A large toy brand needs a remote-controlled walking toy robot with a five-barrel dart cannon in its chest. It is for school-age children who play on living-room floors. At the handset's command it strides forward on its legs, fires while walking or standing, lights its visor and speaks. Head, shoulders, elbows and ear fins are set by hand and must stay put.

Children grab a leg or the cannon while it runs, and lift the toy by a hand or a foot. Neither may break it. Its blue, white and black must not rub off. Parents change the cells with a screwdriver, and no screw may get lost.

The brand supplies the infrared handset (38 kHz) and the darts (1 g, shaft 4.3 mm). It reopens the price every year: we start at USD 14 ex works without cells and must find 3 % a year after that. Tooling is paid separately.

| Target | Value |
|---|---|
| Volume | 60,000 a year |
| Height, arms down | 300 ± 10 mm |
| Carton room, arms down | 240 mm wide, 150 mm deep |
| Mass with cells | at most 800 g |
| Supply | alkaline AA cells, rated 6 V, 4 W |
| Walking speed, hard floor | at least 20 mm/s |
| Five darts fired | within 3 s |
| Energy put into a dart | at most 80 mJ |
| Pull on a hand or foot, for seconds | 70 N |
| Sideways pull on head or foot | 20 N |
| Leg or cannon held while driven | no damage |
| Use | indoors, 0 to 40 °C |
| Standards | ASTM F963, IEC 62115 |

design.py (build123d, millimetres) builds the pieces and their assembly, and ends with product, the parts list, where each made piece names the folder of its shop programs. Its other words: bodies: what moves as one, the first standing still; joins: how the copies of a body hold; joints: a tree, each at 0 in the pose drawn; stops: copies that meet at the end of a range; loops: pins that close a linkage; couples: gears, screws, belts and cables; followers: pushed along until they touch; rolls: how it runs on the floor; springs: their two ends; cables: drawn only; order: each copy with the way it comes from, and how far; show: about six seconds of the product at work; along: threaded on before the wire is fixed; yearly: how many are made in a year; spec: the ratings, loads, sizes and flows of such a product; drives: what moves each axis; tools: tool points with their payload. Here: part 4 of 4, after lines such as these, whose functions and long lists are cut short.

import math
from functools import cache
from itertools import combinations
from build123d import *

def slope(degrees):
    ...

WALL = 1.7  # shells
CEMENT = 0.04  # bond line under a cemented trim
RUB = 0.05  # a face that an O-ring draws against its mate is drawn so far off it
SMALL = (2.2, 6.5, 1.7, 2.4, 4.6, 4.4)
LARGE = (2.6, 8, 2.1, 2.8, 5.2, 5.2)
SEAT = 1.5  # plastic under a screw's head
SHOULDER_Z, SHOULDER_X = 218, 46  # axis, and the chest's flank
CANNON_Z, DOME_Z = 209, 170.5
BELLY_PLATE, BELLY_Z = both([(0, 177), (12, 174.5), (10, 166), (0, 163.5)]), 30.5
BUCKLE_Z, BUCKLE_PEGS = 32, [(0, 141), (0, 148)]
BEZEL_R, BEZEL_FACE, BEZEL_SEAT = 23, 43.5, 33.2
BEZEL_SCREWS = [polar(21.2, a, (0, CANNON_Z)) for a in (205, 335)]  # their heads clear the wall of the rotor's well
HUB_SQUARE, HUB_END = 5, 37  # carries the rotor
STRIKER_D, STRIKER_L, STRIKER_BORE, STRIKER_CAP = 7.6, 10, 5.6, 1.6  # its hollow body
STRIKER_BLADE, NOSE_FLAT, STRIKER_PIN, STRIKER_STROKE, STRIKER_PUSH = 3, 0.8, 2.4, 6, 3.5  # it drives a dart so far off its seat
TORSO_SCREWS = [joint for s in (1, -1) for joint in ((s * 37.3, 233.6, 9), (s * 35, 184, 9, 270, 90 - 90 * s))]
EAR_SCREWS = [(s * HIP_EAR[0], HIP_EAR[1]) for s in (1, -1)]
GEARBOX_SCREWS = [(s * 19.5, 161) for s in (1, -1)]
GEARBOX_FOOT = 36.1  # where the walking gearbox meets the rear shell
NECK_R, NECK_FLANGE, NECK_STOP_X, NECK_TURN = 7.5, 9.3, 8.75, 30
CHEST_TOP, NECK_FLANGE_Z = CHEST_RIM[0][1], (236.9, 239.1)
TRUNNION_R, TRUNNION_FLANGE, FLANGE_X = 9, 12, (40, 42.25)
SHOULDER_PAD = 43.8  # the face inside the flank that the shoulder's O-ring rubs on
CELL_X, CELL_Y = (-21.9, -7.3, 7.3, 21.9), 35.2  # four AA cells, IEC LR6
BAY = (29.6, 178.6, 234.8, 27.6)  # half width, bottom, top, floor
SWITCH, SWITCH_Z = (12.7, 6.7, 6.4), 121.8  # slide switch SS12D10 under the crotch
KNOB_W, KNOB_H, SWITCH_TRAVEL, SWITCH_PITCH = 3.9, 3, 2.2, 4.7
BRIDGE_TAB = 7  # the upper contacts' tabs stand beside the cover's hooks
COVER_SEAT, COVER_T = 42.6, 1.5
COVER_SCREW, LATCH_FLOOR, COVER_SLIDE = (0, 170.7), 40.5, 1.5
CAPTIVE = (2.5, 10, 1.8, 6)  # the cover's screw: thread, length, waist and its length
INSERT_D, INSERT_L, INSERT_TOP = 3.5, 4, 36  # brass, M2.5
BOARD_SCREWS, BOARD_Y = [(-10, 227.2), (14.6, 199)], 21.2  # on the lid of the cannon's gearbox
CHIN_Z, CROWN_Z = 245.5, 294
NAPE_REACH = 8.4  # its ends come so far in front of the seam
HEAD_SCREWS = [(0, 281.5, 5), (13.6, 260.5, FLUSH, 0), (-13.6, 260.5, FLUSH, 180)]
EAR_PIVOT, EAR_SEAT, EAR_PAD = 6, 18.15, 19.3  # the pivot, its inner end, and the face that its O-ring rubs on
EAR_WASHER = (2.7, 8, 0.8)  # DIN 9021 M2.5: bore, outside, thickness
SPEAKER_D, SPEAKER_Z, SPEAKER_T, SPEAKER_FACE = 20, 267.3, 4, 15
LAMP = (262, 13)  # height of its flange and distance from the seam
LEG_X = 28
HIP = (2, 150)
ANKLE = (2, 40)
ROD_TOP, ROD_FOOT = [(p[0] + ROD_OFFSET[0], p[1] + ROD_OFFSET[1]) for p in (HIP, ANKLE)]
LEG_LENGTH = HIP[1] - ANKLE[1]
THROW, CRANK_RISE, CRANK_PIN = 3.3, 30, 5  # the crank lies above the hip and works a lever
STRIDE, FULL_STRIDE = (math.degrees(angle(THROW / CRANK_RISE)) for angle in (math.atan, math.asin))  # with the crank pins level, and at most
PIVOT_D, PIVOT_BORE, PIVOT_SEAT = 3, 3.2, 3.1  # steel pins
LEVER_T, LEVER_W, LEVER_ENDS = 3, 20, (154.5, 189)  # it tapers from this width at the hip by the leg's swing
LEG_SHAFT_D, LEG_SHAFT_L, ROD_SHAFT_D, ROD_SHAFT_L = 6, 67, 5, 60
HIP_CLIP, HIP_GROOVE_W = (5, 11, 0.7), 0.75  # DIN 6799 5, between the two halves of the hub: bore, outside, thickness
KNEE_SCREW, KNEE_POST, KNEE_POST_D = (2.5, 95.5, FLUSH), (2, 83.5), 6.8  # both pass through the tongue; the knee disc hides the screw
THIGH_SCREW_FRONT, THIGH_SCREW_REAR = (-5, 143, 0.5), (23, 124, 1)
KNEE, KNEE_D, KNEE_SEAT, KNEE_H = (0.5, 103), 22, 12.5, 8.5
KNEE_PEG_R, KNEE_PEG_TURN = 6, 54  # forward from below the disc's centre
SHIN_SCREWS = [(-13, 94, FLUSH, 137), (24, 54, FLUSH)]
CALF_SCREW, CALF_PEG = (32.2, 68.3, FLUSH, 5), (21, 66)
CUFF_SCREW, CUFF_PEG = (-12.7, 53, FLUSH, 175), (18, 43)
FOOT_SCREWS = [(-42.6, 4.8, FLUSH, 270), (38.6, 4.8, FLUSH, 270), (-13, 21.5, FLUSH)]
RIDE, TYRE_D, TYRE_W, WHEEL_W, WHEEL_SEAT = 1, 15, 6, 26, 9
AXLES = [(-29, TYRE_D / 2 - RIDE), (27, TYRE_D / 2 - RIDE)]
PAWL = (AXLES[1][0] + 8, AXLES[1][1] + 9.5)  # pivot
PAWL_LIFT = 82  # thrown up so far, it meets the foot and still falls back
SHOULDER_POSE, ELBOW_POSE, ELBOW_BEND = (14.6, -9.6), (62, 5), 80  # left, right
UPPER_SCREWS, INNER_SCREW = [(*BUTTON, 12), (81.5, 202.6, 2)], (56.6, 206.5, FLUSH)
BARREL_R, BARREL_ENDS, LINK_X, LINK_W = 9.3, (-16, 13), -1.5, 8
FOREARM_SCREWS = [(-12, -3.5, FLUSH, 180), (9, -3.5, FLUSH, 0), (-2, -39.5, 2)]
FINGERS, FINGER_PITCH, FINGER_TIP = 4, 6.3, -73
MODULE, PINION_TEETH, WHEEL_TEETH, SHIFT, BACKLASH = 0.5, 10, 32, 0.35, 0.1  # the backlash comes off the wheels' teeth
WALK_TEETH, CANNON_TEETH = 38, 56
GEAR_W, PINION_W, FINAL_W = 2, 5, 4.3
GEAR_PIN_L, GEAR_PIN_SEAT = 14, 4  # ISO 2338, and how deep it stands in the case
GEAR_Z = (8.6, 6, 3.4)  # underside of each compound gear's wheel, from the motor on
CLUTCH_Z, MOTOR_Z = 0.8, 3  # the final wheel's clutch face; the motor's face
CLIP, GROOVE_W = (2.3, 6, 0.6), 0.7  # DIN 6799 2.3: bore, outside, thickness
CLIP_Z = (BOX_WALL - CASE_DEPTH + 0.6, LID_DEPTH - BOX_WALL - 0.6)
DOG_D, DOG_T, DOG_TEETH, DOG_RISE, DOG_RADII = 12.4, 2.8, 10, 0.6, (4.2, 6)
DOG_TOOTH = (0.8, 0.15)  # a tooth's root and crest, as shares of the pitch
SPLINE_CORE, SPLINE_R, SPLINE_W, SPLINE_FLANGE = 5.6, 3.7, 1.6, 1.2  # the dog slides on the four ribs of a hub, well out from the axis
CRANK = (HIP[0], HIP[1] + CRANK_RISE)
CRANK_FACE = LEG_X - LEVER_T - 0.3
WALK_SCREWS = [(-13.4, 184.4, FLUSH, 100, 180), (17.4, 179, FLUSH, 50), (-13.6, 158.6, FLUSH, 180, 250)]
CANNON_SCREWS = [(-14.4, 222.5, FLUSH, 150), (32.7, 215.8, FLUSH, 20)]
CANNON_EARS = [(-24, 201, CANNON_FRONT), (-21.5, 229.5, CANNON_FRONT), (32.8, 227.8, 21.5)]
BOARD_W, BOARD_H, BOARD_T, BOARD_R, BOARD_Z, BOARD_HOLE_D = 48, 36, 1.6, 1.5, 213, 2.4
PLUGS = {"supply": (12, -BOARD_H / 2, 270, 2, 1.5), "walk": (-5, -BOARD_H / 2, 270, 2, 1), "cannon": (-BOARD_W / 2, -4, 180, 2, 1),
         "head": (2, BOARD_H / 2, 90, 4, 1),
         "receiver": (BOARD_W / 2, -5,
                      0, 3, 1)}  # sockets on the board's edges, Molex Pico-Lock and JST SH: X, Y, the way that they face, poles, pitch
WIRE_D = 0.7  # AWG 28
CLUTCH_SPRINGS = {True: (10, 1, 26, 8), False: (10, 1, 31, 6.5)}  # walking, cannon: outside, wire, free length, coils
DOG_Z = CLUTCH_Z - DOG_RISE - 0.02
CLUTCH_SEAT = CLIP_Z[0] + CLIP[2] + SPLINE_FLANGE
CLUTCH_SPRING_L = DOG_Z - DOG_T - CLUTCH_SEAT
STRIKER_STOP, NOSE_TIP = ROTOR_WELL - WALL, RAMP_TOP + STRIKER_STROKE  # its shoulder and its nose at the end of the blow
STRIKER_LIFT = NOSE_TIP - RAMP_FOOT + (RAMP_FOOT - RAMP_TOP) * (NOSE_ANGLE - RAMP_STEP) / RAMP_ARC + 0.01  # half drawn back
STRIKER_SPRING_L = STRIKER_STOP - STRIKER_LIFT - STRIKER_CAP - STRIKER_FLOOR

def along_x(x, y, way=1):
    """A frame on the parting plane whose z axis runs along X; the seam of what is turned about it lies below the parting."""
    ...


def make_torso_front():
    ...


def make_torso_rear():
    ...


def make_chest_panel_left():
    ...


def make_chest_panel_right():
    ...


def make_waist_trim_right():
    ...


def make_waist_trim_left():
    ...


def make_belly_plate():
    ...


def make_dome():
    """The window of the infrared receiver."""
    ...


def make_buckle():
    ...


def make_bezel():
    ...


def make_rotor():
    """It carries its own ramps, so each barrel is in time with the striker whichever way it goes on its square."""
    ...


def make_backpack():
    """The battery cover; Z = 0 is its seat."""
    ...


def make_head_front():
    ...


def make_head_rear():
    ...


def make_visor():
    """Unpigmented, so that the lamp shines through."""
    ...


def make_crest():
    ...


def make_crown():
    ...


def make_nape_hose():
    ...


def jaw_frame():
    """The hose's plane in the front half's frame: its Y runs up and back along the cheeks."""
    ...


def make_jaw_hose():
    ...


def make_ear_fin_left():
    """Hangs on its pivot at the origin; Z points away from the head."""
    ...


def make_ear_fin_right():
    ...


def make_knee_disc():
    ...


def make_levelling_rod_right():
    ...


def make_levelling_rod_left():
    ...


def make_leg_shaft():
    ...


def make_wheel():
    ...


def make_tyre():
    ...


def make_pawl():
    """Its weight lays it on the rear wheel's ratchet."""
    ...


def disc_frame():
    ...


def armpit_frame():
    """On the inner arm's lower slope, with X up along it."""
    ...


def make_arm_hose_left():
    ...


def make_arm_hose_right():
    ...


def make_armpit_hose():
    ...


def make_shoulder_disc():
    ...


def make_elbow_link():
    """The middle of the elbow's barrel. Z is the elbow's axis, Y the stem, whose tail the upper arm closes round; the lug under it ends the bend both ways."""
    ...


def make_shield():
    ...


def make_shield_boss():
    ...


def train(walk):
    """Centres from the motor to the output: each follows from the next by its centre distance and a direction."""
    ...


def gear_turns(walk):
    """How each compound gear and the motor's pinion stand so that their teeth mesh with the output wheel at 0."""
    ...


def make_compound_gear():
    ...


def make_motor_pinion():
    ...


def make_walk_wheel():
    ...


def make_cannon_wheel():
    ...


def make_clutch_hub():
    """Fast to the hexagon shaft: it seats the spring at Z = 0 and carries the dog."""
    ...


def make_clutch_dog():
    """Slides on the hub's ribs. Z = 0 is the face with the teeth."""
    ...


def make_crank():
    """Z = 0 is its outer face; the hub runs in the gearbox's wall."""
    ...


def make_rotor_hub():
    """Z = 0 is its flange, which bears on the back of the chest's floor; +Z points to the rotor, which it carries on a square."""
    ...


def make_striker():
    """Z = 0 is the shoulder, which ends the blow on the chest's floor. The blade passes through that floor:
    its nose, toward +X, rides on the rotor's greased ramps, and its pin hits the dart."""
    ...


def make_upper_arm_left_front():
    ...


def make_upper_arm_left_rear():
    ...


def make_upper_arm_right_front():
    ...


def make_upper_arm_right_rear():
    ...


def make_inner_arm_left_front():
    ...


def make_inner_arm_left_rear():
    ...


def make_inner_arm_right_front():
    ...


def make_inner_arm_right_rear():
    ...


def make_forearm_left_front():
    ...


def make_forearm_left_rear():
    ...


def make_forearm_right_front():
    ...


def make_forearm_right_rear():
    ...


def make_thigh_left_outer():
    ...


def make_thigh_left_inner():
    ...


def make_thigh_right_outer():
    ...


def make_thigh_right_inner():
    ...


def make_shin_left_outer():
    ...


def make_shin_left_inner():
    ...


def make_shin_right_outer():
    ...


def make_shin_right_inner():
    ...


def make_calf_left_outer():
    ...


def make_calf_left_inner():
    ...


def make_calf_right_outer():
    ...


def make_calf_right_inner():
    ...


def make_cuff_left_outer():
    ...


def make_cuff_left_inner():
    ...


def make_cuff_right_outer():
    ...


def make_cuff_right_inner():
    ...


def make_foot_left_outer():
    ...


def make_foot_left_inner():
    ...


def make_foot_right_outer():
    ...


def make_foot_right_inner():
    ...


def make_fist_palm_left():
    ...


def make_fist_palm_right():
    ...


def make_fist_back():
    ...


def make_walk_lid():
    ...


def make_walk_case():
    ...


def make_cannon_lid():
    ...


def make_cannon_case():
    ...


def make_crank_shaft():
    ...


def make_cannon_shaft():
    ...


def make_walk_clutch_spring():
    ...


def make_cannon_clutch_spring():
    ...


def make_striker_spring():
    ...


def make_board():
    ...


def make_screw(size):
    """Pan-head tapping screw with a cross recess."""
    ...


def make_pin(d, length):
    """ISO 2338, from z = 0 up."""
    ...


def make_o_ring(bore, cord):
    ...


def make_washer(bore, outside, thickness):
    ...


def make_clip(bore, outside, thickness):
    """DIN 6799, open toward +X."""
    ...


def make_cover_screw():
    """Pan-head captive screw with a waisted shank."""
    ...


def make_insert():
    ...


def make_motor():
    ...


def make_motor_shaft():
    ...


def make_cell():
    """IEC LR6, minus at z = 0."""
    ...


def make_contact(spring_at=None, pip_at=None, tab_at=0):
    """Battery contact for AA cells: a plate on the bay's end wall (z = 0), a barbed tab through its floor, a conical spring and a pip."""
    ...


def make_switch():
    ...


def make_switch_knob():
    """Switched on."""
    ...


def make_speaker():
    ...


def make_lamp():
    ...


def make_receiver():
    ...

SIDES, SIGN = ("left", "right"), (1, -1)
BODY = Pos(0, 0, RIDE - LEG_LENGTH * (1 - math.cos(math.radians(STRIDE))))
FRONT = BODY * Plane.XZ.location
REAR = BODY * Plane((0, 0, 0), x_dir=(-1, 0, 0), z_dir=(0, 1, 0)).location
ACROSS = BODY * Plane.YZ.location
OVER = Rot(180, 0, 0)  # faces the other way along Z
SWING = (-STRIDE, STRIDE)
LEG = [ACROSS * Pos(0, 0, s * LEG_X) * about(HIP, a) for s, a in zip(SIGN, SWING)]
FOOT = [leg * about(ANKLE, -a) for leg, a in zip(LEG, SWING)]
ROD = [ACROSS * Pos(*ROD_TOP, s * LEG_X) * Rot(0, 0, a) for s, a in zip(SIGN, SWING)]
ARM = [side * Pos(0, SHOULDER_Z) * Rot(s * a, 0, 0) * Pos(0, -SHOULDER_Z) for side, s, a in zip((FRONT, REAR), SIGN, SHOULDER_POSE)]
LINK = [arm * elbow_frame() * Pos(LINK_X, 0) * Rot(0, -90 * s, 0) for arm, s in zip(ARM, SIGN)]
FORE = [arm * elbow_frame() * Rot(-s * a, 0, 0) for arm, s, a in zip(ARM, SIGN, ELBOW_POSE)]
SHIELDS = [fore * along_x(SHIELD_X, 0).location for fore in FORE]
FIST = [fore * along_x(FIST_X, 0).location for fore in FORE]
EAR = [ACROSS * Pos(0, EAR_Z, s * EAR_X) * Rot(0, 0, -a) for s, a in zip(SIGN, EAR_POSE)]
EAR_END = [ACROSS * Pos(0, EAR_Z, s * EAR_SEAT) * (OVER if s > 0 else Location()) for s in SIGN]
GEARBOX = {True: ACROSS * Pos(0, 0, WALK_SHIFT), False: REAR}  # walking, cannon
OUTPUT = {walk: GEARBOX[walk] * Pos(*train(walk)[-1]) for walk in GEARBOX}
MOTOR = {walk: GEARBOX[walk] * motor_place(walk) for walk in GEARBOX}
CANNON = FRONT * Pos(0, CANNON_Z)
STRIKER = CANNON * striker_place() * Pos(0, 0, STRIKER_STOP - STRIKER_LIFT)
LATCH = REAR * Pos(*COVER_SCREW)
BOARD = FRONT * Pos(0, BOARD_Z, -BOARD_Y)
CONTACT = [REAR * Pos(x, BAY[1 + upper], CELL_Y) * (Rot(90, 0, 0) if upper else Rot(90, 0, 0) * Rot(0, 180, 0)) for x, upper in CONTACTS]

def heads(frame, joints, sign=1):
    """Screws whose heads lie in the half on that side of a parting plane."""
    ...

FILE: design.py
def small_screws():
    """The places of the 2.2 mm screws, by what they hold."""
    found = {"head": heads(REAR, HEAD_SCREWS), "belt": [REAR * Pos(*at, SEAT) for at in EAR_SCREWS],
             "walk mount": [REAR * Pos(*at, GEARBOX_FOOT + SEAT) for at in GEARBOX_SCREWS],
             "cannon mount": [REAR * Pos(*at, SEAT - foot) for *at, foot in CANNON_EARS],
             "board": [REAR * Pos(*at, BOARD_Y) for at in BOARD_SCREWS], "bezel": [FRONT * Pos(*at, BEZEL_SEAT) * OVER for at in BEZEL_SCREWS],
             "rotor": [CANNON * Pos(0, 0, HUB_END + SEAT)],
             "walk box": heads(GEARBOX[True], WALK_SCREWS, -1), "cannon box": heads(GEARBOX[False], CANNON_SCREWS, -1)}
    for k, (side, s) in enumerate(zip(SIDES, SIGN)):
        found.update({f"{side} foot": heads(FOOT[k], FOOT_SCREWS, -s), f"{side} shin": heads(LEG[k], SHIN_SCREWS + [KNEE_SCREW], -s),
                      f"{side} calf": heads(LEG[k], [CALF_SCREW], -s), f"{side} cuff": heads(LEG[k], [CUFF_SCREW], -s),
                      f"{side} thigh rear": heads(LEG[k], [THIGH_SCREW_REAR], -s), f"{side} thigh front": heads(LEG[k], [THIGH_SCREW_FRONT], s),
                      f"{side} upper arm": heads(ARM[k], UPPER_SCREWS, -s), f"{side} inner arm": heads(ARM[k], [INNER_SCREW], -s),
                      f"{side} forearm": heads(FORE[k], FOREARM_SCREWS, -s),
                      f"{side} ear": [EAR_END[k] * Pos(0, 0, EAR_WASHER[2])]})
    return found


if __name__ == "__main__":
    small_screw, large_screw = make_screw(SMALL), make_screw(LARGE)
    knee_disc, wheel, tyre, pawl = make_knee_disc(), make_wheel(), make_tyre(), make_pawl()
    left_hose, right_hose = make_arm_hose_left(), make_arm_hose_right()
    armpit, disc, link = make_armpit_hose(), make_shoulder_disc(), make_elbow_link()
    shield, boss, fist_back = make_shield(), make_shield_boss(), make_fist_back()
    gear, pinion, dog, clutch_hub, crank = make_compound_gear(), make_motor_pinion(), make_clutch_dog(), make_clutch_hub(), make_crank()
    motor, motor_shaft = make_motor(), make_motor_shaft()
    cell, bridge = make_cell(), make_contact(CELL_X[1], CELL_X[2], BRIDGE_TAB)
    clip, hip_clip, washer = make_clip(*CLIP), make_clip(*HIP_CLIP), make_washer(*EAR_WASHER)
    gear_pin, axle, rod_pin, pawl_pin = make_pin(2, GEAR_PIN_L), make_pin(PIVOT_D, 36), make_pin(PIVOT_D, 16), make_pin(2, 24)
    shoulder_ring, elbow_ring, ear_ring = make_o_ring(2 * TRUNNION_R, 2), make_o_ring(6, 1.5), make_o_ring(EAR_PIVOT, 1.5)

    assembly = Compound(children=[
        FRONT * make_torso_front(),  # Torso front-1
        REAR * make_torso_rear(),  # Torso rear-1
        FRONT * make_chest_panel_left(),  # Chest panel left-1
        FRONT * make_chest_panel_right(),  # Chest panel right-1
        REAR * make_waist_trim_left(),  # Waist trim left-1
        REAR * make_waist_trim_right(),  # Waist trim right-1
        FRONT * Pos(0, 0, BELLY_Z + CEMENT) * make_belly_plate(),  # Belly plate-1
        FRONT * Pos(0, DOME_Z, BELLY_Z + CEMENT) * make_dome(),  # Dome-1
        FRONT * Pos(0, DOME_Z, BELLY_Z - WALL - CEMENT) * make_receiver(),  # Receiver-1
        FRONT * Pos(0, 0, BUCKLE_Z + CEMENT) * make_buckle(),  # Buckle-1
        FRONT * make_bezel(),  # Bezel-1
        REAR * Pos(0, 0, COVER_SEAT) * make_backpack(),  # Backpack-1
        LATCH * Pos(0, 0, COVER_SEAT) * make_cover_screw(),  # Cover screw-1
        LATCH * Pos(0, 0, INSERT_TOP) * make_insert(),  # Cover insert-1
        *[REAR * Pos(x, BAY[2] - 4.9 if k % 2 == 0 else BAY[1] + 4.9, CELL_Y) * Rot(90 if k % 2 == 0 else -90, 0, 0) * cell for k, x in enumerate(CELL_X)],  # Cell
        CONTACT[0] * make_contact(pip_at=0),  # Plus contact-1
        *[CONTACT[k] * bridge for k in (1, 3)],  # Upper bridge
        CONTACT[2] * make_contact(CELL_X[2], CELL_X[1]),  # Lower bridge-1
        CONTACT[4] * make_contact(spring_at=0),  # Minus contact-1
        BOARD * make_board(),  # Board-1
        BODY * Pos(0, 0, SWITCH_Z) * make_switch(),  # Switch-1
        BODY * Pos(0, 0, SWITCH_Z) * make_switch_knob(),  # Switch knob-1

        GEARBOX[True] * make_walk_case(),  # Walk case-1
        GEARBOX[True] * make_walk_lid(),  # Walk lid-1
        GEARBOX[False] * make_cannon_case(),  # Cannon case-1
        GEARBOX[False] * make_cannon_lid(),  # Cannon lid-1
        *[MOTOR[walk] * motor for walk in GEARBOX],  # Motor
        *[MOTOR[walk] * motor_shaft for walk in GEARBOX],  # Motor shaft
        *[GEARBOX[walk] * Pos(*train(walk)[0], GEAR_Z[0] - 1) * Rot(0, 0, gear_turns(walk)[0]) * pinion for walk in GEARBOX],  # Motor pinion
        *[GEARBOX[walk] * Pos(*train(walk)[k + 1], z) * Rot(0, 0, gear_turns(walk)[k + 1]) * gear for walk in GEARBOX for k, z in enumerate(GEAR_Z)],  # Compound gear
        *[GEARBOX[walk] * Pos(*train(walk)[k + 1], z - PINION_W - 0.15 - GEAR_PIN_SEAT) * gear_pin for walk in GEARBOX for k, z in enumerate(GEAR_Z)],  # Gear pin
        OUTPUT[True] * Pos(0, 0, CLUTCH_Z) * make_walk_wheel(),  # Walk wheel-1
        OUTPUT[False] * Pos(0, 0, CLUTCH_Z) * make_cannon_wheel(),  # Cannon wheel-1
        *[OUTPUT[walk] * Pos(0, 0, DOG_Z) * dog for walk in GEARBOX],  # Clutch dog
        OUTPUT[True] * Pos(0, 0, CLUTCH_SEAT) * make_walk_clutch_spring(),  # Walk clutch spring-1
        OUTPUT[False] * Pos(0, 0, CLUTCH_SEAT) * make_cannon_clutch_spring(),  # Cannon clutch spring-1
        *[OUTPUT[walk] * Pos(0, 0, CLUTCH_SEAT) * clutch_hub for walk in GEARBOX],  # Clutch hub
        *[OUTPUT[walk] * Pos(0, 0, z) * clip for walk in GEARBOX for z in (CLIP_Z[0], CLIP_Z[1] - CLIP[2])],  # Clip
        OUTPUT[True] * make_crank_shaft(),  # Crank shaft-1
        *[ACROSS * Pos(*CRANK, s * CRANK_FACE) * Rot(0, 90 - 90 * s, 0) * crank for s in SIGN],  # Crank
        OUTPUT[False] * make_cannon_shaft(),  # Cannon shaft-1
        CANNON * Pos(0, 0, STRIKER_STOP - RUB) * make_rotor_hub(),  # Rotor hub-1
        CANNON * make_rotor(),  # Rotor-1
        STRIKER * make_striker(),  # Striker-1
        STRIKER * Pos(0, 0, -STRIKER_CAP - STRIKER_SPRING_L) * make_striker_spring(),  # Striker spring-1
        ACROSS * Pos(*HIP) * make_leg_shaft(),  # Leg shaft-1
        *[ACROSS * Pos(*HIP, s * (LEG_X + 0.05 + HIP_GROOVE_W / 2) - HIP_CLIP[2] / 2) * Rot(0, 0, a - 90) * hip_clip for s, a in zip(SIGN, SWING)],  # Hip clip
        ACROSS * Pos(*ROD_TOP, -ROD_SHAFT_L / 2) * make_pin(ROD_SHAFT_D, ROD_SHAFT_L),  # Rod shaft-1

        FRONT * make_head_front(),  # Head front-1
        REAR * make_head_rear(),  # Head rear-1
        FRONT * make_visor(),  # Visor-1
        FRONT * make_crest(),  # Crest-1
        BODY * Pos(0, 0, CROWN_Z + CEMENT) * make_crown(),  # Crown-1
        REAR * Pos(0, 0, -NAPE_REACH) * make_nape_hose(),  # Nape hose-1
        FRONT * jaw_frame().location * make_jaw_hose(),  # Jaw hose-1
        EAR[0] * make_ear_fin_left(),  # Ear fin left-1
        EAR[1] * make_ear_fin_right(),  # Ear fin right-1
        *[end * washer for end in EAR_END],  # Ear washer
        *[end * Pos(0, 0, (EAR_SEAT - EAR_PAD) / 2) * ear_ring for end in EAR_END],  # Ear ring
        REAR * Pos(0, SPEAKER_Z, SPEAKER_FACE) * make_speaker(),  # Speaker-1
        BODY * Pos(0, -LAMP[1], LAMP[0]) * make_lamp(),  # Lamp-1
        BODY * Pos(0, 0, (NECK_FLANGE_Z[1] + CHEST_TOP - WALL) / 2 - 0.1) * make_o_ring(15, 1.5),  # Neck ring-1

        ARM[0] * make_upper_arm_left_front(),  # Upper arm left front-1
        ARM[0] * make_upper_arm_left_rear(),  # Upper arm left rear-1
        ARM[1] * make_upper_arm_right_front(),  # Upper arm right front-1
        ARM[1] * make_upper_arm_right_rear(),  # Upper arm right rear-1
        ARM[0] * make_inner_arm_left_front(),  # Inner arm left front-1
        ARM[0] * make_inner_arm_left_rear(),  # Inner arm left rear-1
        ARM[1] * make_inner_arm_right_front(),  # Inner arm right front-1
        ARM[1] * make_inner_arm_right_rear(),  # Inner arm right rear-1
        FORE[0] * make_forearm_left_front(),  # Forearm left front-1
        FORE[0] * make_forearm_left_rear(),  # Forearm left rear-1
        FORE[1] * make_forearm_right_front(),  # Forearm right front-1
        FORE[1] * make_forearm_right_rear(),  # Forearm right rear-1
        *[arm * left_hose for arm in ARM],  # Arm hose left
        *[arm * right_hose for arm in ARM],  # Arm hose right
        *[arm * armpit_frame().location * armpit for arm in ARM],  # Armpit hose
        *[arm * disc_frame().location * Pos(0, 0, CEMENT) * disc for arm in ARM],  # Shoulder disc
        *[arm * along_x((FLANGE_X[1] + SHOULDER_PAD) / 2 - 0.1, SHOULDER_Z).location * shoulder_ring for arm in ARM],  # Shoulder ring
        *[place * link for place in LINK],  # Elbow link
        *[place * Pos(0, 0, s * (LINK_W / 2 - 0.3)) * elbow_ring for place in LINK for s in SIGN],  # Elbow ring
        *[place * shield for place in SHIELDS],  # Shield
        *[place * boss for place in SHIELDS],  # Shield boss
        *[place * fist_back for place in FIST],  # Fist back
        FIST[0] * make_fist_palm_left(),  # Fist palm left-1
        FIST[1] * Rot(0, 180, 0) * make_fist_palm_right(),  # Fist palm right-1

        LEG[0] * make_thigh_left_outer(),  # Thigh left outer-1
        LEG[0] * make_thigh_left_inner(),  # Thigh left inner-1
        LEG[1] * make_thigh_right_outer(),  # Thigh right outer-1
        LEG[1] * make_thigh_right_inner(),  # Thigh right inner-1
        LEG[0] * make_shin_left_outer(),  # Shin left outer-1
        LEG[0] * make_shin_left_inner(),  # Shin left inner-1
        LEG[1] * make_shin_right_outer(),  # Shin right outer-1
        LEG[1] * make_shin_right_inner(),  # Shin right inner-1
        LEG[0] * make_calf_left_outer(),  # Calf left outer-1
        LEG[0] * make_calf_left_inner(),  # Calf left inner-1
        LEG[1] * make_calf_right_outer(),  # Calf right outer-1
        LEG[1] * make_calf_right_inner(),  # Calf right inner-1
        LEG[0] * make_cuff_left_outer(),  # Cuff left outer-1
        LEG[0] * make_cuff_left_inner(),  # Cuff left inner-1
        LEG[1] * make_cuff_right_outer(),  # Cuff right outer-1
        LEG[1] * make_cuff_right_inner(),  # Cuff right inner-1
        FOOT[0] * make_foot_left_outer(),  # Foot left outer-1
        FOOT[0] * make_foot_left_inner(),  # Foot left inner-1
        FOOT[1] * make_foot_right_outer(),  # Foot right outer-1
        FOOT[1] * make_foot_right_inner(),  # Foot right inner-1
        *[leg * Pos(*KNEE, s * KNEE_SEAT) * Rot(0, 0, -KNEE_PEG_TURN) * Rot(0, 90 - 90 * s, 0) * knee_disc for leg in LEG for s in SIGN],  # Knee disc
        ROD[0] * make_levelling_rod_left(),  # Levelling rod left-1
        ROD[1] * make_levelling_rod_right(),  # Levelling rod right-1
        *[place * Pos(*at) * wheel for place in FOOT for at in AXLES],  # Wheel
        *[place * Pos(*at, s * (WHEEL_W / 2 - 0.6 - TYRE_W / 2)) * tyre for place in FOOT for at in AXLES for s in SIGN],  # Tyre
        *[place * Pos(*at, -18) * axle for place in FOOT for at in AXLES + [ANKLE]],  # Axle
        *[place * Pos(*ROD_FOOT, -8) * rod_pin for place in FOOT],  # Rod pin
        *[place * Pos(*PAWL) * pawl for place in FOOT],  # Pawl
        *[place * Pos(*PAWL, -12) * pawl_pin for place in FOOT],  # Pawl pin

        *[place * small_screw for places in small_screws().values() for place in places],  # Small screw
        *[place * large_screw for place in heads(REAR, TORSO_SCREWS)],  # Large screw
    ])


BLUE, WHITE, BLACK, GREY = "#0b45a8 plastic", "#f2efe9 plastic", "#17161a plastic", "#8a8a90 plastic"
FINISHES = {
    BLUE: ["Torso front", "Torso rear", "Backpack", "Head front", "Head rear", "Ear fin left", "Ear fin right", "Elbow link", "Shield boss"],
    WHITE: ["Chest panel left", "Chest panel right", "Waist trim left", "Waist trim right", "Buckle", "Crest",
            "Nape hose", "Jaw hose", "Arm hose left", "Arm hose right", "Armpit hose", "Shoulder disc", "Shield", "Knee disc"],
    BLACK: ["Belly plate", "Bezel", "Crown", "Fist back", "Fist palm left", "Fist palm right"],
    GREY: ["Rotor", "Walk case", "Walk lid", "Cannon case", "Cannon lid"],
    "#dcd8cf plastic": ["Visor"]}
for finish, limb, halves in [(BLUE, "Upper arm", "front rear"), (BLACK, "Inner arm", "front rear"), (BLUE, "Forearm", "front rear"),
                             (BLACK, "Thigh", "outer inner"),
                             (BLUE, "Shin", "outer inner"), (BLACK, "Calf", "outer inner"), (WHITE, "Cuff", "outer inner"),
                             (BLUE, "Foot", "outer inner")]:
    FINISHES[finish] += [f"{limb} {side} {half}" for side in SIDES for half in halves.split()]


def made(names, material, finish):
    return {name: {"folder": name.lower().replace(" ", "_"), "material": material, "finish": finish} for name in names}


def bought(name, material, finish, grams):
    return {"bought": name, "material": material, "finish": finish, "grams": grams}


MOTOR_NAME = "brushed DC motor, size 130, 6 V 1.5 W, 9100 rpm, 0.5 A stalled, with metal bushings, knurled shaft and a 100 nF capacitor"
SWITCH_NAME = "slide switch SS12D10, 30 V 2 A"
pieces = {name: entry for finish, names in FINISHES.items() for name, entry in made(names, "ABS", finish).items()}
pieces.update({
    **made(["Compound gear", "Walk wheel", "Cannon wheel", "Clutch dog", "Clutch hub", "Crank", "Rotor hub", "Wheel", "Pawl"], "acetal (POM)", "white plastic"),
    **made(["Striker"], "acetal (POM)", BLACK),
    **made(["Dome"], "PC", "#d8141e plastic"),
    **made(["Tyre"], "TPE", "black rubber"),
    **made(["Levelling rod left", "Levelling rod right"], "PA6-GF30", GREY),
    **made(["Motor pinion"], "brass C360", "brass"),
    **made(["Crank shaft", "Cannon shaft", "Leg shaft"], "free-cutting steel 11SMnPb30", "steel"),
    **made(["Walk clutch spring", "Cannon clutch spring", "Striker spring"], "spring steel", "steel"),
    **made(["Board"], "FR4", "green"),
    "Small screw": {"bought": "TAPPING 2.2x6.5"}, "Large screw": {"bought": "TAPPING 2.6x8"},
    "Clip": {"bought": "DIN6799 2.3"}, "Hip clip": {"bought": "DIN6799 5"},
    "Cover screw": {**bought("captive pan head screw M2.5 x 10, cross recess, shank waisted to 1.8", "steel", "zinc steel", 0.5),
                    "threads": [{"male": True, "d": CAPTIVE[0], "pitch": 0.45, "from": [0, 0, -CAPTIVE[3]], "to": [0, 0, -CAPTIVE[1]]}]},
    "Cover insert": {"bought": "INSERT M2.5x4"},
    "Gear pin": {"bought": f"ISO2338 2x{GEAR_PIN_L}"}, "Pawl pin": {"bought": "ISO2338 2x24"},
    "Rod pin": {"bought": "ISO2338 3x16"}, "Axle": {"bought": "ISO2338 3x36"}, "Rod shaft": {"bought": "ISO2338 5x60"},
    "Shoulder ring": {"bought": "ORING 18x2"}, "Neck ring": {"bought": "ORING 15x1.5"},
    "Elbow ring": {"bought": "ORING 6x1.5"}, "Ear ring": {"bought": "ORING 6x1.5"},
    "Cell": {"bought": "CELL AA", "grams": 23}, "Lamp": {"bought": "LED 5"},
    "Ear washer": bought("large washer DIN 9021 for M2.5", "steel", "zinc steel", 0.3),
    "Motor": bought(MOTOR_NAME, "steel", "zinc steel", 16.7),
    "Motor shaft": bought(MOTOR_NAME, "steel", "steel", 0.8),
    "Switch": bought(SWITCH_NAME, "steel", "steel", 0.8),
    "Switch knob": bought(SWITCH_NAME, "PA6", "black plastic", 0.1),
    "Speaker": bought("speaker 20 mm, 32 ohm 0.5 W", "steel", "black plastic", 2.5),
    "Receiver": bought("infrared receiver module 38 kHz, 3.3 V", "PC", "black plastic", 0.4),
    "Plus contact": bought("battery contact for AA, plate with barbed solder tab", "steel", "nickel", 0.5),
    "Minus contact": bought("battery contact for AA, coil spring on a plate with barbed solder tab", "steel", "nickel", 0.8),
    "Upper bridge": bought("battery contact for two AA, coil spring left, plate with barbed tab", "steel", "nickel", 1.3),
    "Lower bridge": bought("battery contact for two AA, coil spring right, plate with barbed tab", "steel", "nickel", 1.3)})

# ---- which copies go together
SCREW_PLACES = small_screws()
SCREWS = {tag: [f"Small screw-{sum(map(len, list(SCREW_PLACES.values())[:k])) + n + 1}" for n in range(len(places))]
          for k, (tag, places) in enumerate(SCREW_PLACES.items())}
X, Y, Z = Vector(1, 0, 0), Vector(0, 1, 0), Vector(0, 0, 1)
UNITS = {"walk": True, "cannon": False}
STEP_PAIR = 4 * LEG_LENGTH * THROW / CRANK_RISE  # the way that one turn of the crank walks
GEAR_RATIO, MOTOR_RPM, MOTOR_TORQUE, STAGE_EFFICIENCY = WHEEL_TEETH / PINION_TEETH, 4500, 0.001, 0.9  # the motor under load, N m
FRICTION, SHEAR_MODULUS = 0.18, 81500  # greased acetal at the worst; spring steel


def clutch_slip(walk):
    """N m at which the dog rides over: its teeth lift it against the spring and against its friction on the hub's ribs.
    0.09 walking and 0.17 at the rotor, which needs 0.10; the motors would stall at 0.16 and 0.24."""
    outside, wire, free, coils = CLUTCH_SPRINGS[walk]
    force = SHEAR_MODULUS * wire ** 4 / (8 * (outside - wire) ** 3 * coils) * (free - CLUTCH_SPRING_L + DOG_RISE)
    r, ribs = sum(DOG_RADII) / 2, (SPLINE_CORE / 2 + SPLINE_R) / 2
    flank = math.atan(DOG_RISE / (r * slope(180 / DOG_TEETH) * (DOG_TOOTH[0] - DOG_TOOTH[1])))
    return round(force / (1 / (r * math.tan(flank + math.atan(FRICTION))) - FRICTION / ribs) / 1000, 3)


def some(name, k, each):
    """The k-th set of so many copies."""
    return [f"{name}-{k * each + n + 1}" for n in range(each)]


def one(*names):
    return [f"{name}-1" for name in names]


def point(frame, *place):
    return (frame * Pos(*place)).position


def toward(frame, way=Z):
    return point(frame, *way) - frame.position


def hinge(name, on, where, axis, **more):
    return {"name": name, "type": "hinge", "on": on, "moves": name, "at": where, "axis": axis, **more}


def put(names, way=None, travel=70):
    step = {"put": [names] if isinstance(names, str) else list(names)}
    return {**step, "from": way, "travel": travel} if way else step


def screw(*tags):
    return [put(SCREWS[tag], toward(SCREW_PLACES[tag][0]), 45) for tag in tags]


def group(name, *steps):
    return {"group": name, "steps": list(steps)}


def stretched_on(ring):
    # The O-rings, NBR of 50 Shore, are stretched over their flanges
    return {"put": [ring], "in_place": "threaded"}


bodies, joints, stops, loops, couples, followers, drives, springs, order = {"torso": []}, [], [], [], [], [], [], [], []
joins = [[trim, "Torso front-1", "glue"] for trim in one("Chest panel left", "Chest panel right", "Belly plate", "Buckle", "Receiver")]
joins += [[trim, "Torso rear-1", "glue"] for trim in one("Waist trim left", "Waist trim right", "Switch")]
joins += [["Cover insert-1", "Torso rear-1", "press"]]
joins += [[shaft, half, "press"] for shaft in one("Leg shaft", "Rod shaft") for half in one("Walk case", "Walk lid")]
CONTACT_COPIES = one("Plus contact", "Minus contact", "Lower bridge") + some("Upper bridge", 0, 2)
joins += [[contact, "Torso rear-1", "snap"] for contact in CONTACT_COPIES]

# ---- the two gearboxes: motor, three compound gears, and a last wheel that drives its shaft through a slipping clutch
for k, (unit, walk) in enumerate(UNITS.items()):
    frame, centres, name = GEARBOX[walk], train(walk), unit.capitalize()
    axis, last = toward(frame), (WALK_TEETH if walk else CANNON_TEETH) / PINION_TEETH
    motor_copy, shaft, pinion_copy, dog_copy = (f"{piece}-{k + 1}" for piece in ("Motor", "Motor shaft", "Motor pinion", "Clutch dog"))
    gears, (case, lid, wheel_copy, spring_copy) = some("Compound gear", k, 3), one(*(f"{name} {n}" for n in ("case", "lid", "wheel", "clutch spring")))
    output = one("Crank shaft") + some("Crank", 0, 2) if walk else one("Cannon shaft", "Rotor hub", "Rotor") + SCREWS["rotor"]
    clips, seat_copy = some("Clip", k, 2), f"Clutch hub-{k + 1}"
    bodies[unit] = output + clips + [seat_copy, spring_copy, dog_copy, wheel_copy]  # wheel and dog move apart only while the clutch slips
    joints.append(hinge(unit, "torso", point(frame, *centres[-1]), axis))
    gear_stages = [(f"{unit} gear {n + 1}", [gear_copy]) for n, gear_copy in enumerate(gears)]
    stages = [(f"{unit} motor", [pinion_copy, shaft]), *gear_stages, (unit, [wheel_copy])]
    for n in reversed(range(4)):
        (body, members), (driven, mates) = stages[n], stages[n + 1]
        bodies[body] = members
        joints.append(hinge(body, "torso", point(frame, *centres[n]), axis))
        couples.append({"follows": body, "drive": driven, "ratio": -(last if n == 3 else GEAR_RATIO), "between": [members[0], mates[0]]})
    ratio = last * GEAR_RATIO ** 3
    rated = min(round(MOTOR_TORQUE * ratio * STAGE_EFFICIENCY ** 4, 3), clutch_slip(walk))
    drives.append({"joint": unit, "by": [motor_copy, shaft], "rated": rated, "peak": clutch_slip(walk), "speed": round(6 * MOTOR_RPM / ratio)})
    springs.append({"copy": spring_copy, "from": [unit, point(OUTPUT[walk], 0, 0, CLUTCH_SEAT)],
                    "to": [unit, point(OUTPUT[walk], 0, 0, DOG_Z - DOG_T)]})
    joins += [[pinion_copy, shaft, "press"], [output[1], output[0], "press"]]
    closed_side = -toward(frame, X)
    if walk:
        outputs = [put("Crank-1", axis, 15), put("Crank-2", -axis, 15)]
    else:
        outputs = [put("Striker spring-1", -axis), put("Striker-1", -axis), put("Rotor hub-1", -axis, 15)]
    order += [group(f"{unit} motor", put([motor_copy, shaft]), put(pinion_copy, axis, 15)),
              group(f"{unit} clutch", put(output[0]), put(clips[0], closed_side, 10),
                    *[put(piece, axis) for piece in (seat_copy, spring_copy, dog_copy, wheel_copy)], put(clips[1], closed_side, 10)),
              group(f"{unit} gearbox", put(case), put(f"@{unit} clutch", axis), put(f"@{unit} motor", axis), put(some("Gear pin", k, 3), axis),
                    *[put(piece, axis) for piece in gears[::-1] + [lid]], *screw(f"{unit} box"), *outputs)]
joins.append(["Crank-2", "Crank shaft-1", "press"])
bodies.update(striker=["Striker-1"], switch=["Switch knob-1"])
joints += [{"name": "striker", "type": "slide", "on": "torso", "moves": "striker", "at": STRIKER.position, "axis": Y,
            "range": [-STRIKER_LIFT, STRIKER_STROKE - STRIKER_LIFT]},
           {"name": "switch", "type": "slide", "on": "torso", "moves": "switch", "at": point(BODY, 0, 0, SWITCH_Z), "axis": -X,
            "range": [0, SWITCH_TRAVEL], "holds_by": one("Switch knob", "Switch")}]
# Each ramp draws the striker back and lets it fly at the dart in the passing barrel: a dart of 1 g leaves at about 6 m/s.
# The controller sees the motor's current drop at the shot and stops half a barrel later, so that all five darts can be pushed home.
stops.append({"joint": "striker", "at": -STRIKER_LIFT, "between": one("Striker", "Torso front")})
followers.append({"joint": "striker", "between": one("Striker", "Rotor"), "toward": -1})
springs.append({"copy": "Striker spring-1", "from": ["torso", point(STRIKER, 0, 0, -STRIKER_CAP - STRIKER_SPRING_L)],
                "to": ["striker", point(STRIKER, 0, 0, -STRIKER_CAP)]})

# ---- legs: the crank swings each leg about its hip, the rod keeps the sole level, and the pawl lets the foot roll forward only
for k, (side, s) in enumerate(zip(SIDES, SIGN)):
    hip, ankle, link_rod, pawl_body, out = f"{side} hip", f"{side} ankle", f"{side} rod", f"{side} pawl", X * s
    thigh, shin, calf, cuff, foot = (one(f"{limb} {side} outer", f"{limb} {side} inner") for limb in ("Thigh", "Shin", "Calf", "Cuff", "Foot"))
    rod_copy, (rod_pin_copy, pawl_copy, pawl_pin_copy) = f"Levelling rod {side}-1", (f"{piece}-{k + 1}" for piece in ("Rod pin", "Pawl", "Pawl pin"))
    discs, axles, wheels = some("Knee disc", k, 2)[::s], some("Axle", k, 3), some("Wheel", k, 2)
    bodies[hip] = thigh + shin + calf + cuff + discs + axles[2:] + [name for tag in ("thigh rear", "thigh front", "shin", "calf", "cuff")
                                                                    for name in SCREWS[f"{side} {tag}"]]
    bodies.update({ankle: foot + [rod_pin_copy, pawl_pin_copy] + axles[:2] + SCREWS[f"{side} foot"],
                   link_rod: [rod_copy], pawl_body: [pawl_copy]})
    swing = [s * STRIDE - FULL_STRIDE, s * STRIDE + FULL_STRIDE]
    joints += [hinge(hip, "torso", point(LEG[k], *HIP), X, range=swing), hinge(link_rod, "torso", ROD[k].position, X, range=swing),
               hinge(ankle, hip, point(LEG[k], *ANKLE), -X, range=swing), hinge(pawl_body, ankle, point(FOOT[k], *PAWL), X, range=[-PAWL_LIFT, 0])]
    loops += [{"between": [hip, "walk"], "type": "slot", "at": point(ACROSS, CRANK[0] + s * THROW, CRANK[1], s * (LEG_X - LEVER_T / 2)),
               "axis": X, "along": toward(LEG[k], Y)},
              {"between": [link_rod, ankle], "at": point(FOOT[k], *ROD_FOOT), "axis": X}]
    stops += [{"joint": hip, "at": angle, "between": [thigh[1], ("Walk lid-1", "Walk case-1")[k]]} for angle in swing]
    stops.append({"joint": pawl_body, "at": -PAWL_LIFT, "between": [pawl_copy, foot[0]]})
    followers.append({"joint": pawl_body, "between": [pawl_copy, wheels[1]], "toward": 1})
    joins += [[rod_pin_copy, half, "press"] for half in foot]
    joins += [[disc_copy, half, "glue"] for disc_copy, half in zip(discs, shin)]
    for n, end in enumerate(("front", "rear")):
        tyres = some("Tyre", 2 * k + n, 2)
        bodies[f"{side} {end} wheel"] = [wheels[n]] + tyres
        joints.append(hinge(f"{side} {end} wheel", ankle, point(FOOT[k], *AXLES[n]), X))
        joins += [[tyre_copy, wheels[n], "press"] for tyre_copy in tyres]
        order.append(group(f"{side} {end} wheel", put(wheels[n]), put(tyres[0], X, 12), put(tyres[1], -X, 12)))
    order += [group(f"{side} foot", put(foot[0]), put(axles[:2] + [rod_pin_copy, pawl_pin_copy], -out), put(f"@{side} front wheel", -out),
                    put(f"@{side} rear wheel", -out),
                    put([pawl_copy, rod_copy], -out), put(foot[1], -out), *screw(f"{side} foot")),
              group(f"{side} leg", put(shin[0]), put([thigh[0], axles[2]], -out), put(f"@{side} foot", -out), put(thigh[1], -out), put(shin[1], -out),
                    *screw(f"{side} thigh rear", f"{side} thigh front", f"{side} shin"), put([calf[0], cuff[0], discs[0]], out),
                    put([calf[1], cuff[1], discs[1]], -out), *screw(f"{side} calf", f"{side} cuff"))]

# ---- arms and ear fins are set by hand and held by squeezed O-rings
for k, (side, s) in enumerate(zip(SIDES, SIGN)):
    shoulder, elbow, ear, front, fore = f"{side} shoulder", f"{side} elbow", f"{side} ear", toward(ARM[k]) * s, toward(FORE[k]) * s
    upper, inner, forearm = (one(f"{limb} {side} front", f"{limb} {side} rear") for limb in ("Upper arm", "Inner arm", "Forearm"))
    armpit_copy, disc_copy, ring, link_copy, shield_copy, boss_copy, back, ear_washer, ear_ring_copy = (
        f"{piece}-{k + 1}" for piece in ("Armpit hose", "Shoulder disc", "Shoulder ring", "Elbow link", "Shield", "Shield boss",
                                         "Fist back", "Ear washer", "Ear ring"))
    hoses, rings = [f"Arm hose {hand}-{k + 1}" for hand in SIDES[::s]], some("Elbow ring", k, 2)
    palm, fin = one(f"Fist palm {side}", f"Ear fin {side}")
    bodies.update({shoulder: upper + inner + hoses + rings + [armpit_copy, disc_copy, ring, link_copy]
                   + SCREWS[f"{side} upper arm"] + SCREWS[f"{side} inner arm"],
                   elbow: forearm + [shield_copy, boss_copy, back, palm] + SCREWS[f"{side} forearm"],
                   ear: [fin, ear_washer, ear_ring_copy] + SCREWS[ear]})
    bend = [-ELBOW_POSE[k], ELBOW_BEND - ELBOW_POSE[k]]
    joints += [hinge(shoulder, "torso", point(BODY, s * SHOULDER_X, 0, SHOULDER_Z), -X, holds_by=[ring, "Torso front-1"]),
               hinge(elbow, shoulder, LINK[k].position, toward(FORE[k], X) * -s, range=bend, holds_by=[rings[0], forearm[0]])]
    stops += [{"joint": elbow, "at": angle, "between": [link_copy, half]} for angle, half in zip(bend, forearm)]
    joins += [[hose_copy, half, "glue"] for hose_copy, half in zip(hoses, upper)]
    joins += [[*two, "glue"] for two in ((armpit_copy, inner[0]), (disc_copy, upper[0]), (shield_copy, forearm[0]), (shield_copy, forearm[1]),
                                         (boss_copy, shield_copy), (back, palm))]
    outward = toward(SHIELDS[k])
    order += [group(f"{side} fist", put(palm), put(back, outward, 30)),
              group(f"{side} elbow link", put(link_copy), *[put(r, toward(LINK[k]) * way, 10) for r, way in zip(rings, SIGN)]),
              group(f"{side} forearm", put(forearm[0]), put(f"@{side} elbow link", -fore), put(f"@{side} fist", -fore),
                    put(forearm[1], -fore), *screw(f"{side} forearm")),
              group(f"{side} inner arm", put(inner[0]), put(inner[1], -front), *screw(f"{side} inner arm"), stretched_on(ring),
                    put(armpit_copy, toward(ARM[k] * armpit_frame().location), 20)),
              group(f"{side} arm", put(upper[0]), put(f"@{side} inner arm", -front), put(f"@{side} forearm", -front, 120),
                    put(upper[1], -front), *screw(f"{side} upper arm"),
                    put(shield_copy, outward, 30), put(boss_copy, outward, 30), put(hoses[0], front, 30), put(hoses[1], -front, 30),
                    put(disc_copy, toward(ARM[k] * disc_frame().location), 20)),
              group(ear, put(fin), put(ear_ring_copy, X * -s, 12), put(ear_washer, X * -s, 12), *screw(ear))]

# ---- head
FACE_TRIMS = one("Visor", "Crest", "Jaw hose")
bodies["neck"] = one("Head front", "Head rear", "Crown", "Nape hose", "Speaker", "Lamp", "Neck ring") + FACE_TRIMS + SCREWS["head"]
joints.append(hinge("neck", "torso", point(BODY, 0, 0, CHIN_Z), Z, range=[-NECK_TURN, NECK_TURN], holds_by=one("Neck ring", "Torso front")))
joints += [hinge(f"{side} ear", "neck", EAR[k].position, -X, holds_by=[f"Ear ring-{k + 1}", "Head front-1"]) for k, side in enumerate(SIDES)]
stops += [{"joint": "neck", "at": s * NECK_TURN, "between": one("Head rear", "Torso rear")} for s in SIGN]
joins += [[trim, "Head front-1", "glue"] for trim in FACE_TRIMS + one("Crown", "Lamp")]
joins += [[trim, "Head rear-1", "glue"] for trim in one("Nape hose", "Speaker")]
order += [group("back of head", put("Head rear-1"), put("Speaker-1", -Y), put("Nape hose-1", Y)),
          group("head", put("Head front-1"), *[put(trim, -Y, 30) for trim in FACE_TRIMS], put("Lamp-1", Y), put("@left ear", Y),
                put("@right ear", Y), put("@back of head", Y),
                *screw("head"), put("Crown-1", Z, 20), stretched_on("Neck ring-1"))]

# ---- everything is laid into the front of the torso and plugged in, and the back closes over it
# A leg finds the hip's shaft first, then the rod's, then the crank pin, each with a chamfer and in view; its clip then keeps it on
order += [group("walker", put("@walk gearbox"), put(one("Leg shaft", "Rod shaft"), X, 90), put("@left leg", X), put("@right leg", -X),
                *[put(f"Hip clip-{k + 1}", toward(LEG[k], Y), 45) for k in range(2)]),
          group("back", put("Torso rear-1"), put(CONTACT_COPIES, Y, 30), put("Cover insert-1", Y, 20), put(one("Switch", "Switch knob"), -Y),
                put(one("Waist trim left", "Waist trim right"), Y, 20)),
          put("Torso front-1"), put(one("Chest panel left", "Chest panel right", "Dome", "Buckle"), -Y, 40),
          put(one("Belly plate", "Bezel"), -Y, 30), *screw("bezel"),
          put("Receiver-1", Y), put("@cannon gearbox", Y), *screw("cannon mount"), put("Rotor-1", -Y, 30), *screw("rotor"), put("@walker", Y, 140),
          put("Board-1", Y), *screw("board"), put("@head", Y), put("@left arm", Y, 140), put("@right arm", Y, 140), put("@back", Y, 90),
          put(some("Large screw", 0, 4), Y), *screw("belt", "walk mount"),
          *[put(cell_copy, Y, 30) for cell_copy in some("Cell", 0, 4)],
          {"put": ["Backpack-1"], "path": [Z * -COVER_SLIDE, Y * 30]}, put("Cover screw-1", Y, 20)]


def plug(name, pole):
    """The last two points of a wire: in front of its pole of a socket, and in it."""
    x, y, facing, poles, pitch = PLUGS[name]
    mouth = BOARD * Pos(x, y, BOARD_T + 1.2) * Rot(0, 0, facing)
    return [tuple(point(BODY.inverse() * mouth, out, (pole - (poles + 1) / 2) * pitch, 0)) for out in (3, -1.5)]


def wire(colour, way, body="torso", on_body=0):
    """A single core through points of the torso; the first few lie on another body."""
    spots = [point(BODY, *p) for p in way]
    aims = [((b - p).normalized() if b is not p else Vector()) + ((p - a).normalized() if a is not p else Vector())
            for a, p, b in zip(spots[:1] + spots, spots, spots[1:] + spots[-1:])]
    return {"d": WIRE_D, "finish": f"{colour} plastic",
            "through": [[body if k < on_body else "torso", p, aim.normalized()] for k, (p, aim) in enumerate(zip(spots, aims))]}


def motor_tag(walk, pole):
    return tuple(point(BODY.inverse() * MOTOR[walk], 0, 6.5 * pole, -27.3))


# Rail VM: 6 V from four AA cells through the slide switch, a Schottky diode against reversed cells and a 1.1 A resettable fuse;
#   1 A with both motors stalled, 0.15 A for sound. The slide switch is the stop: it cuts everything.
# Rail 3.3 V: 25 mA from the board's regulator for the controller, the voice memory and the receiver.
# Walking motor: a 4 A MOSFET with a freewheel diode, plug "walk". Cannon motor: the same and a current shunt, plug "cannon".
# Speaker and visor lamp: a transistor each, plug "head", through the hollow neck.
# Infrared receiver: a controller input, plug "receiver".
# Only the supply's two cores cross the seam. Their loop lets the back be plugged, and then lies between the board and the battery bay.
TAB_Y, TAB_Z, SWITCH_TAG = BAY[3] - 3.4, BAY[1] + 0.2, SWITCH_Z + SWITCH[2] + 4.8


def slack(pole):
    """From the fork on the battery bay's floor, up behind the board and down again into the plug."""
    s, y = 1.2 - 0.8 * pole, 23.4
    return [(8 + s, y, 189), (8 + s, y, 194), (8 + s, y, 213), (14, y, 220 - s), (20 - s, y, 213), (20 - s, y, 194), (18 - s, 21.6, 188.6 + s),
            (14.6 + s, 18.4, 188.8 + s)] + plug("supply", pole)


cables = [
    wire("red", [(-CELL_X[0], TAB_Y, TAB_Z), (22, 24, 175), (21.4, 29, 172.6), (17, 33, 170.4), (11.5, 33.2, 164), (9.4, 34.5, 153), (9.4, 34.5, 147),
                 (8.4, 30, 136), (7, 22, 131.4), (6.2, 12, 132), (5.2, 5, 133.2), (SWITCH_PITCH, 0.7, SWITCH_TAG)]),
    wire("red", [(0, 0.7, SWITCH_TAG), (0.8, 5, 133.4), (4.4, 12, 132.8), (5.6, 22, 131.6), (7.2, 30, 136), (8.6, 34.5, 147), (8.6, 34.5, 153),
                 (10.4, 33.6, 164.4), (16.6, 33.8, 171.4), (23, 29.6, 173.6), (24.6, 23.6, 176), (23, 22.6, 182), (17, 23.6, 184), (9.6, 23.8, 185)]
         + slack(1)),
    wire("black", [(-CELL_X[3], TAB_Y, TAB_Z), (-21, 23.4, 182.6), (-14, 23.4, 184.6), (4, 23.4, 185)] + slack(2))]
for pole, colour, s in ((1, "red", 1), (2, "black", -1)):
    x, y, z = motor_tag(True, s)
    cables.append(wire(colour, [(x, y, z), (x - 1.6 - pole / 2, y - pole, z + 2), (-22.4, 19.5 - 1.5 * pole, 174), (-20.5, 19 - pole, 186),
                                (-11, 18, 189.5 - pole)] + plug("walk", pole)))
    x, y, z = motor_tag(False, s)
    cables.append(wire(colour, [(x, y, z), (x + pole - 1, y - 1.6, z - 2), (-24.6, -23.8 - 0.8 * pole, 192.9), (-28, -23.8 - 0.8 * pole, 189.5),
                                (-30.6 - pole, -18, 189.6), (-30.6 - pole, 12, 190.3), (-31 - pole, 18, 196), (-31 - pole, 17.8, 204)]
                       + plug("cannon", pole)))
for pole, colour in enumerate(("yellow", "black", "red"), 1):
    x, y = 2.5 * (pole - 2), -19.6 - 0.8 * pole
    cables.append(wire(colour, [(x, WALL + 3 - BELLY_Z, DOME_Z - 5.6), (x + 2, y - 1.6, 165.6), (10.6, y, 170), (15.4, y, 170),
                                (21.5, -17, 177 + pole), (21 + pole, -12, 192), (22 + pole, 4, 195), (30, 13, 201 + pole)] + plug("receiver", pole)))
HEAD_ENDS = [(-4, SPEAKER_FACE - 2, SPEAKER_Z - 7), (4, SPEAKER_FACE - 2, SPEAKER_Z - 7), (-1.2, -LAMP[1], LAMP[0] - 3.9),
             (1.2, -LAMP[1], LAMP[0] - 3.9)]
for pole, (colour, (x, y, z)) in enumerate(zip(("white", "blue", "red", "green"), HEAD_ENDS), 1):
    across = 3.4 - 0.9 * pole
    cables.append(wire(colour, [(x, y, z), (x, y * 0.6, 253), (across, 1, 246), (across + 0.2, 1, 239), (across + 2, 7, 235.7),
                                (across + 2, 15, 236)] + plug("head", pole), "neck", 3))

product = {
    "name": "Remote-controlled walking toy robot", "yearly": 60000,
    "pieces": pieces, "bodies": bodies, "joins": joins, "joints": joints, "stops": stops, "loops": loops,
    "couples": couples, "followers": followers, "springs": springs, "drives": drives, "cables": cables, "order": order,
    # The fists are shut and carry nothing
    "tools": [{"on": f"Fist back-{k + 1}", "at": point(FIST[k], 0, FINGER_TIP, 0), "payload_kg": 0} for k in range(2)],
    "rolls": {"along": -Y, "wheels": [[body, members[1]] for body, members in bodies.items() if body.endswith("wheel")]},
    "show": [{"light": True, "seconds": 0.4}, {"move": {"walk": 720, "roll": round(2 * STEP_PAIR)}, "seconds": 3.3, "steady": True},
             {"move": {"neck": 25, "right shoulder": 85, "right elbow": 45, "left shoulder": 50, "left elbow": -45, "left ear": 60, "right ear": 38},
              "seconds": 1.2},
             {"move": {"cannon": 216, "neck": -20}, "seconds": 1.5, "steady": True}],
    "spec": {"size": [None, None, 300], "grams": 655, "volts": 6, "watts": 4,
             # A child's twist and pull, which last for seconds
             "loads": [{"on": "Head front-1", "newtons": 20, "way": X, "at": point(FRONT, -7.5, 257, 23)},
                       {"on": "Fist back-2", "newtons": 70, "way": -Z, "at": point(FIST[1], 0, FINGER_TIP + 8, 5)},
                       {"on": "Foot left outer-1", "newtons": 20, "way": X, "at": point(FOOT[0], ANKLE[0], 10, 20)},
                       {"on": "Foot right outer-1", "newtons": 70, "way": -Z, "at": point(FOOT[1], ANKLE[0], 10, -20)}]}}
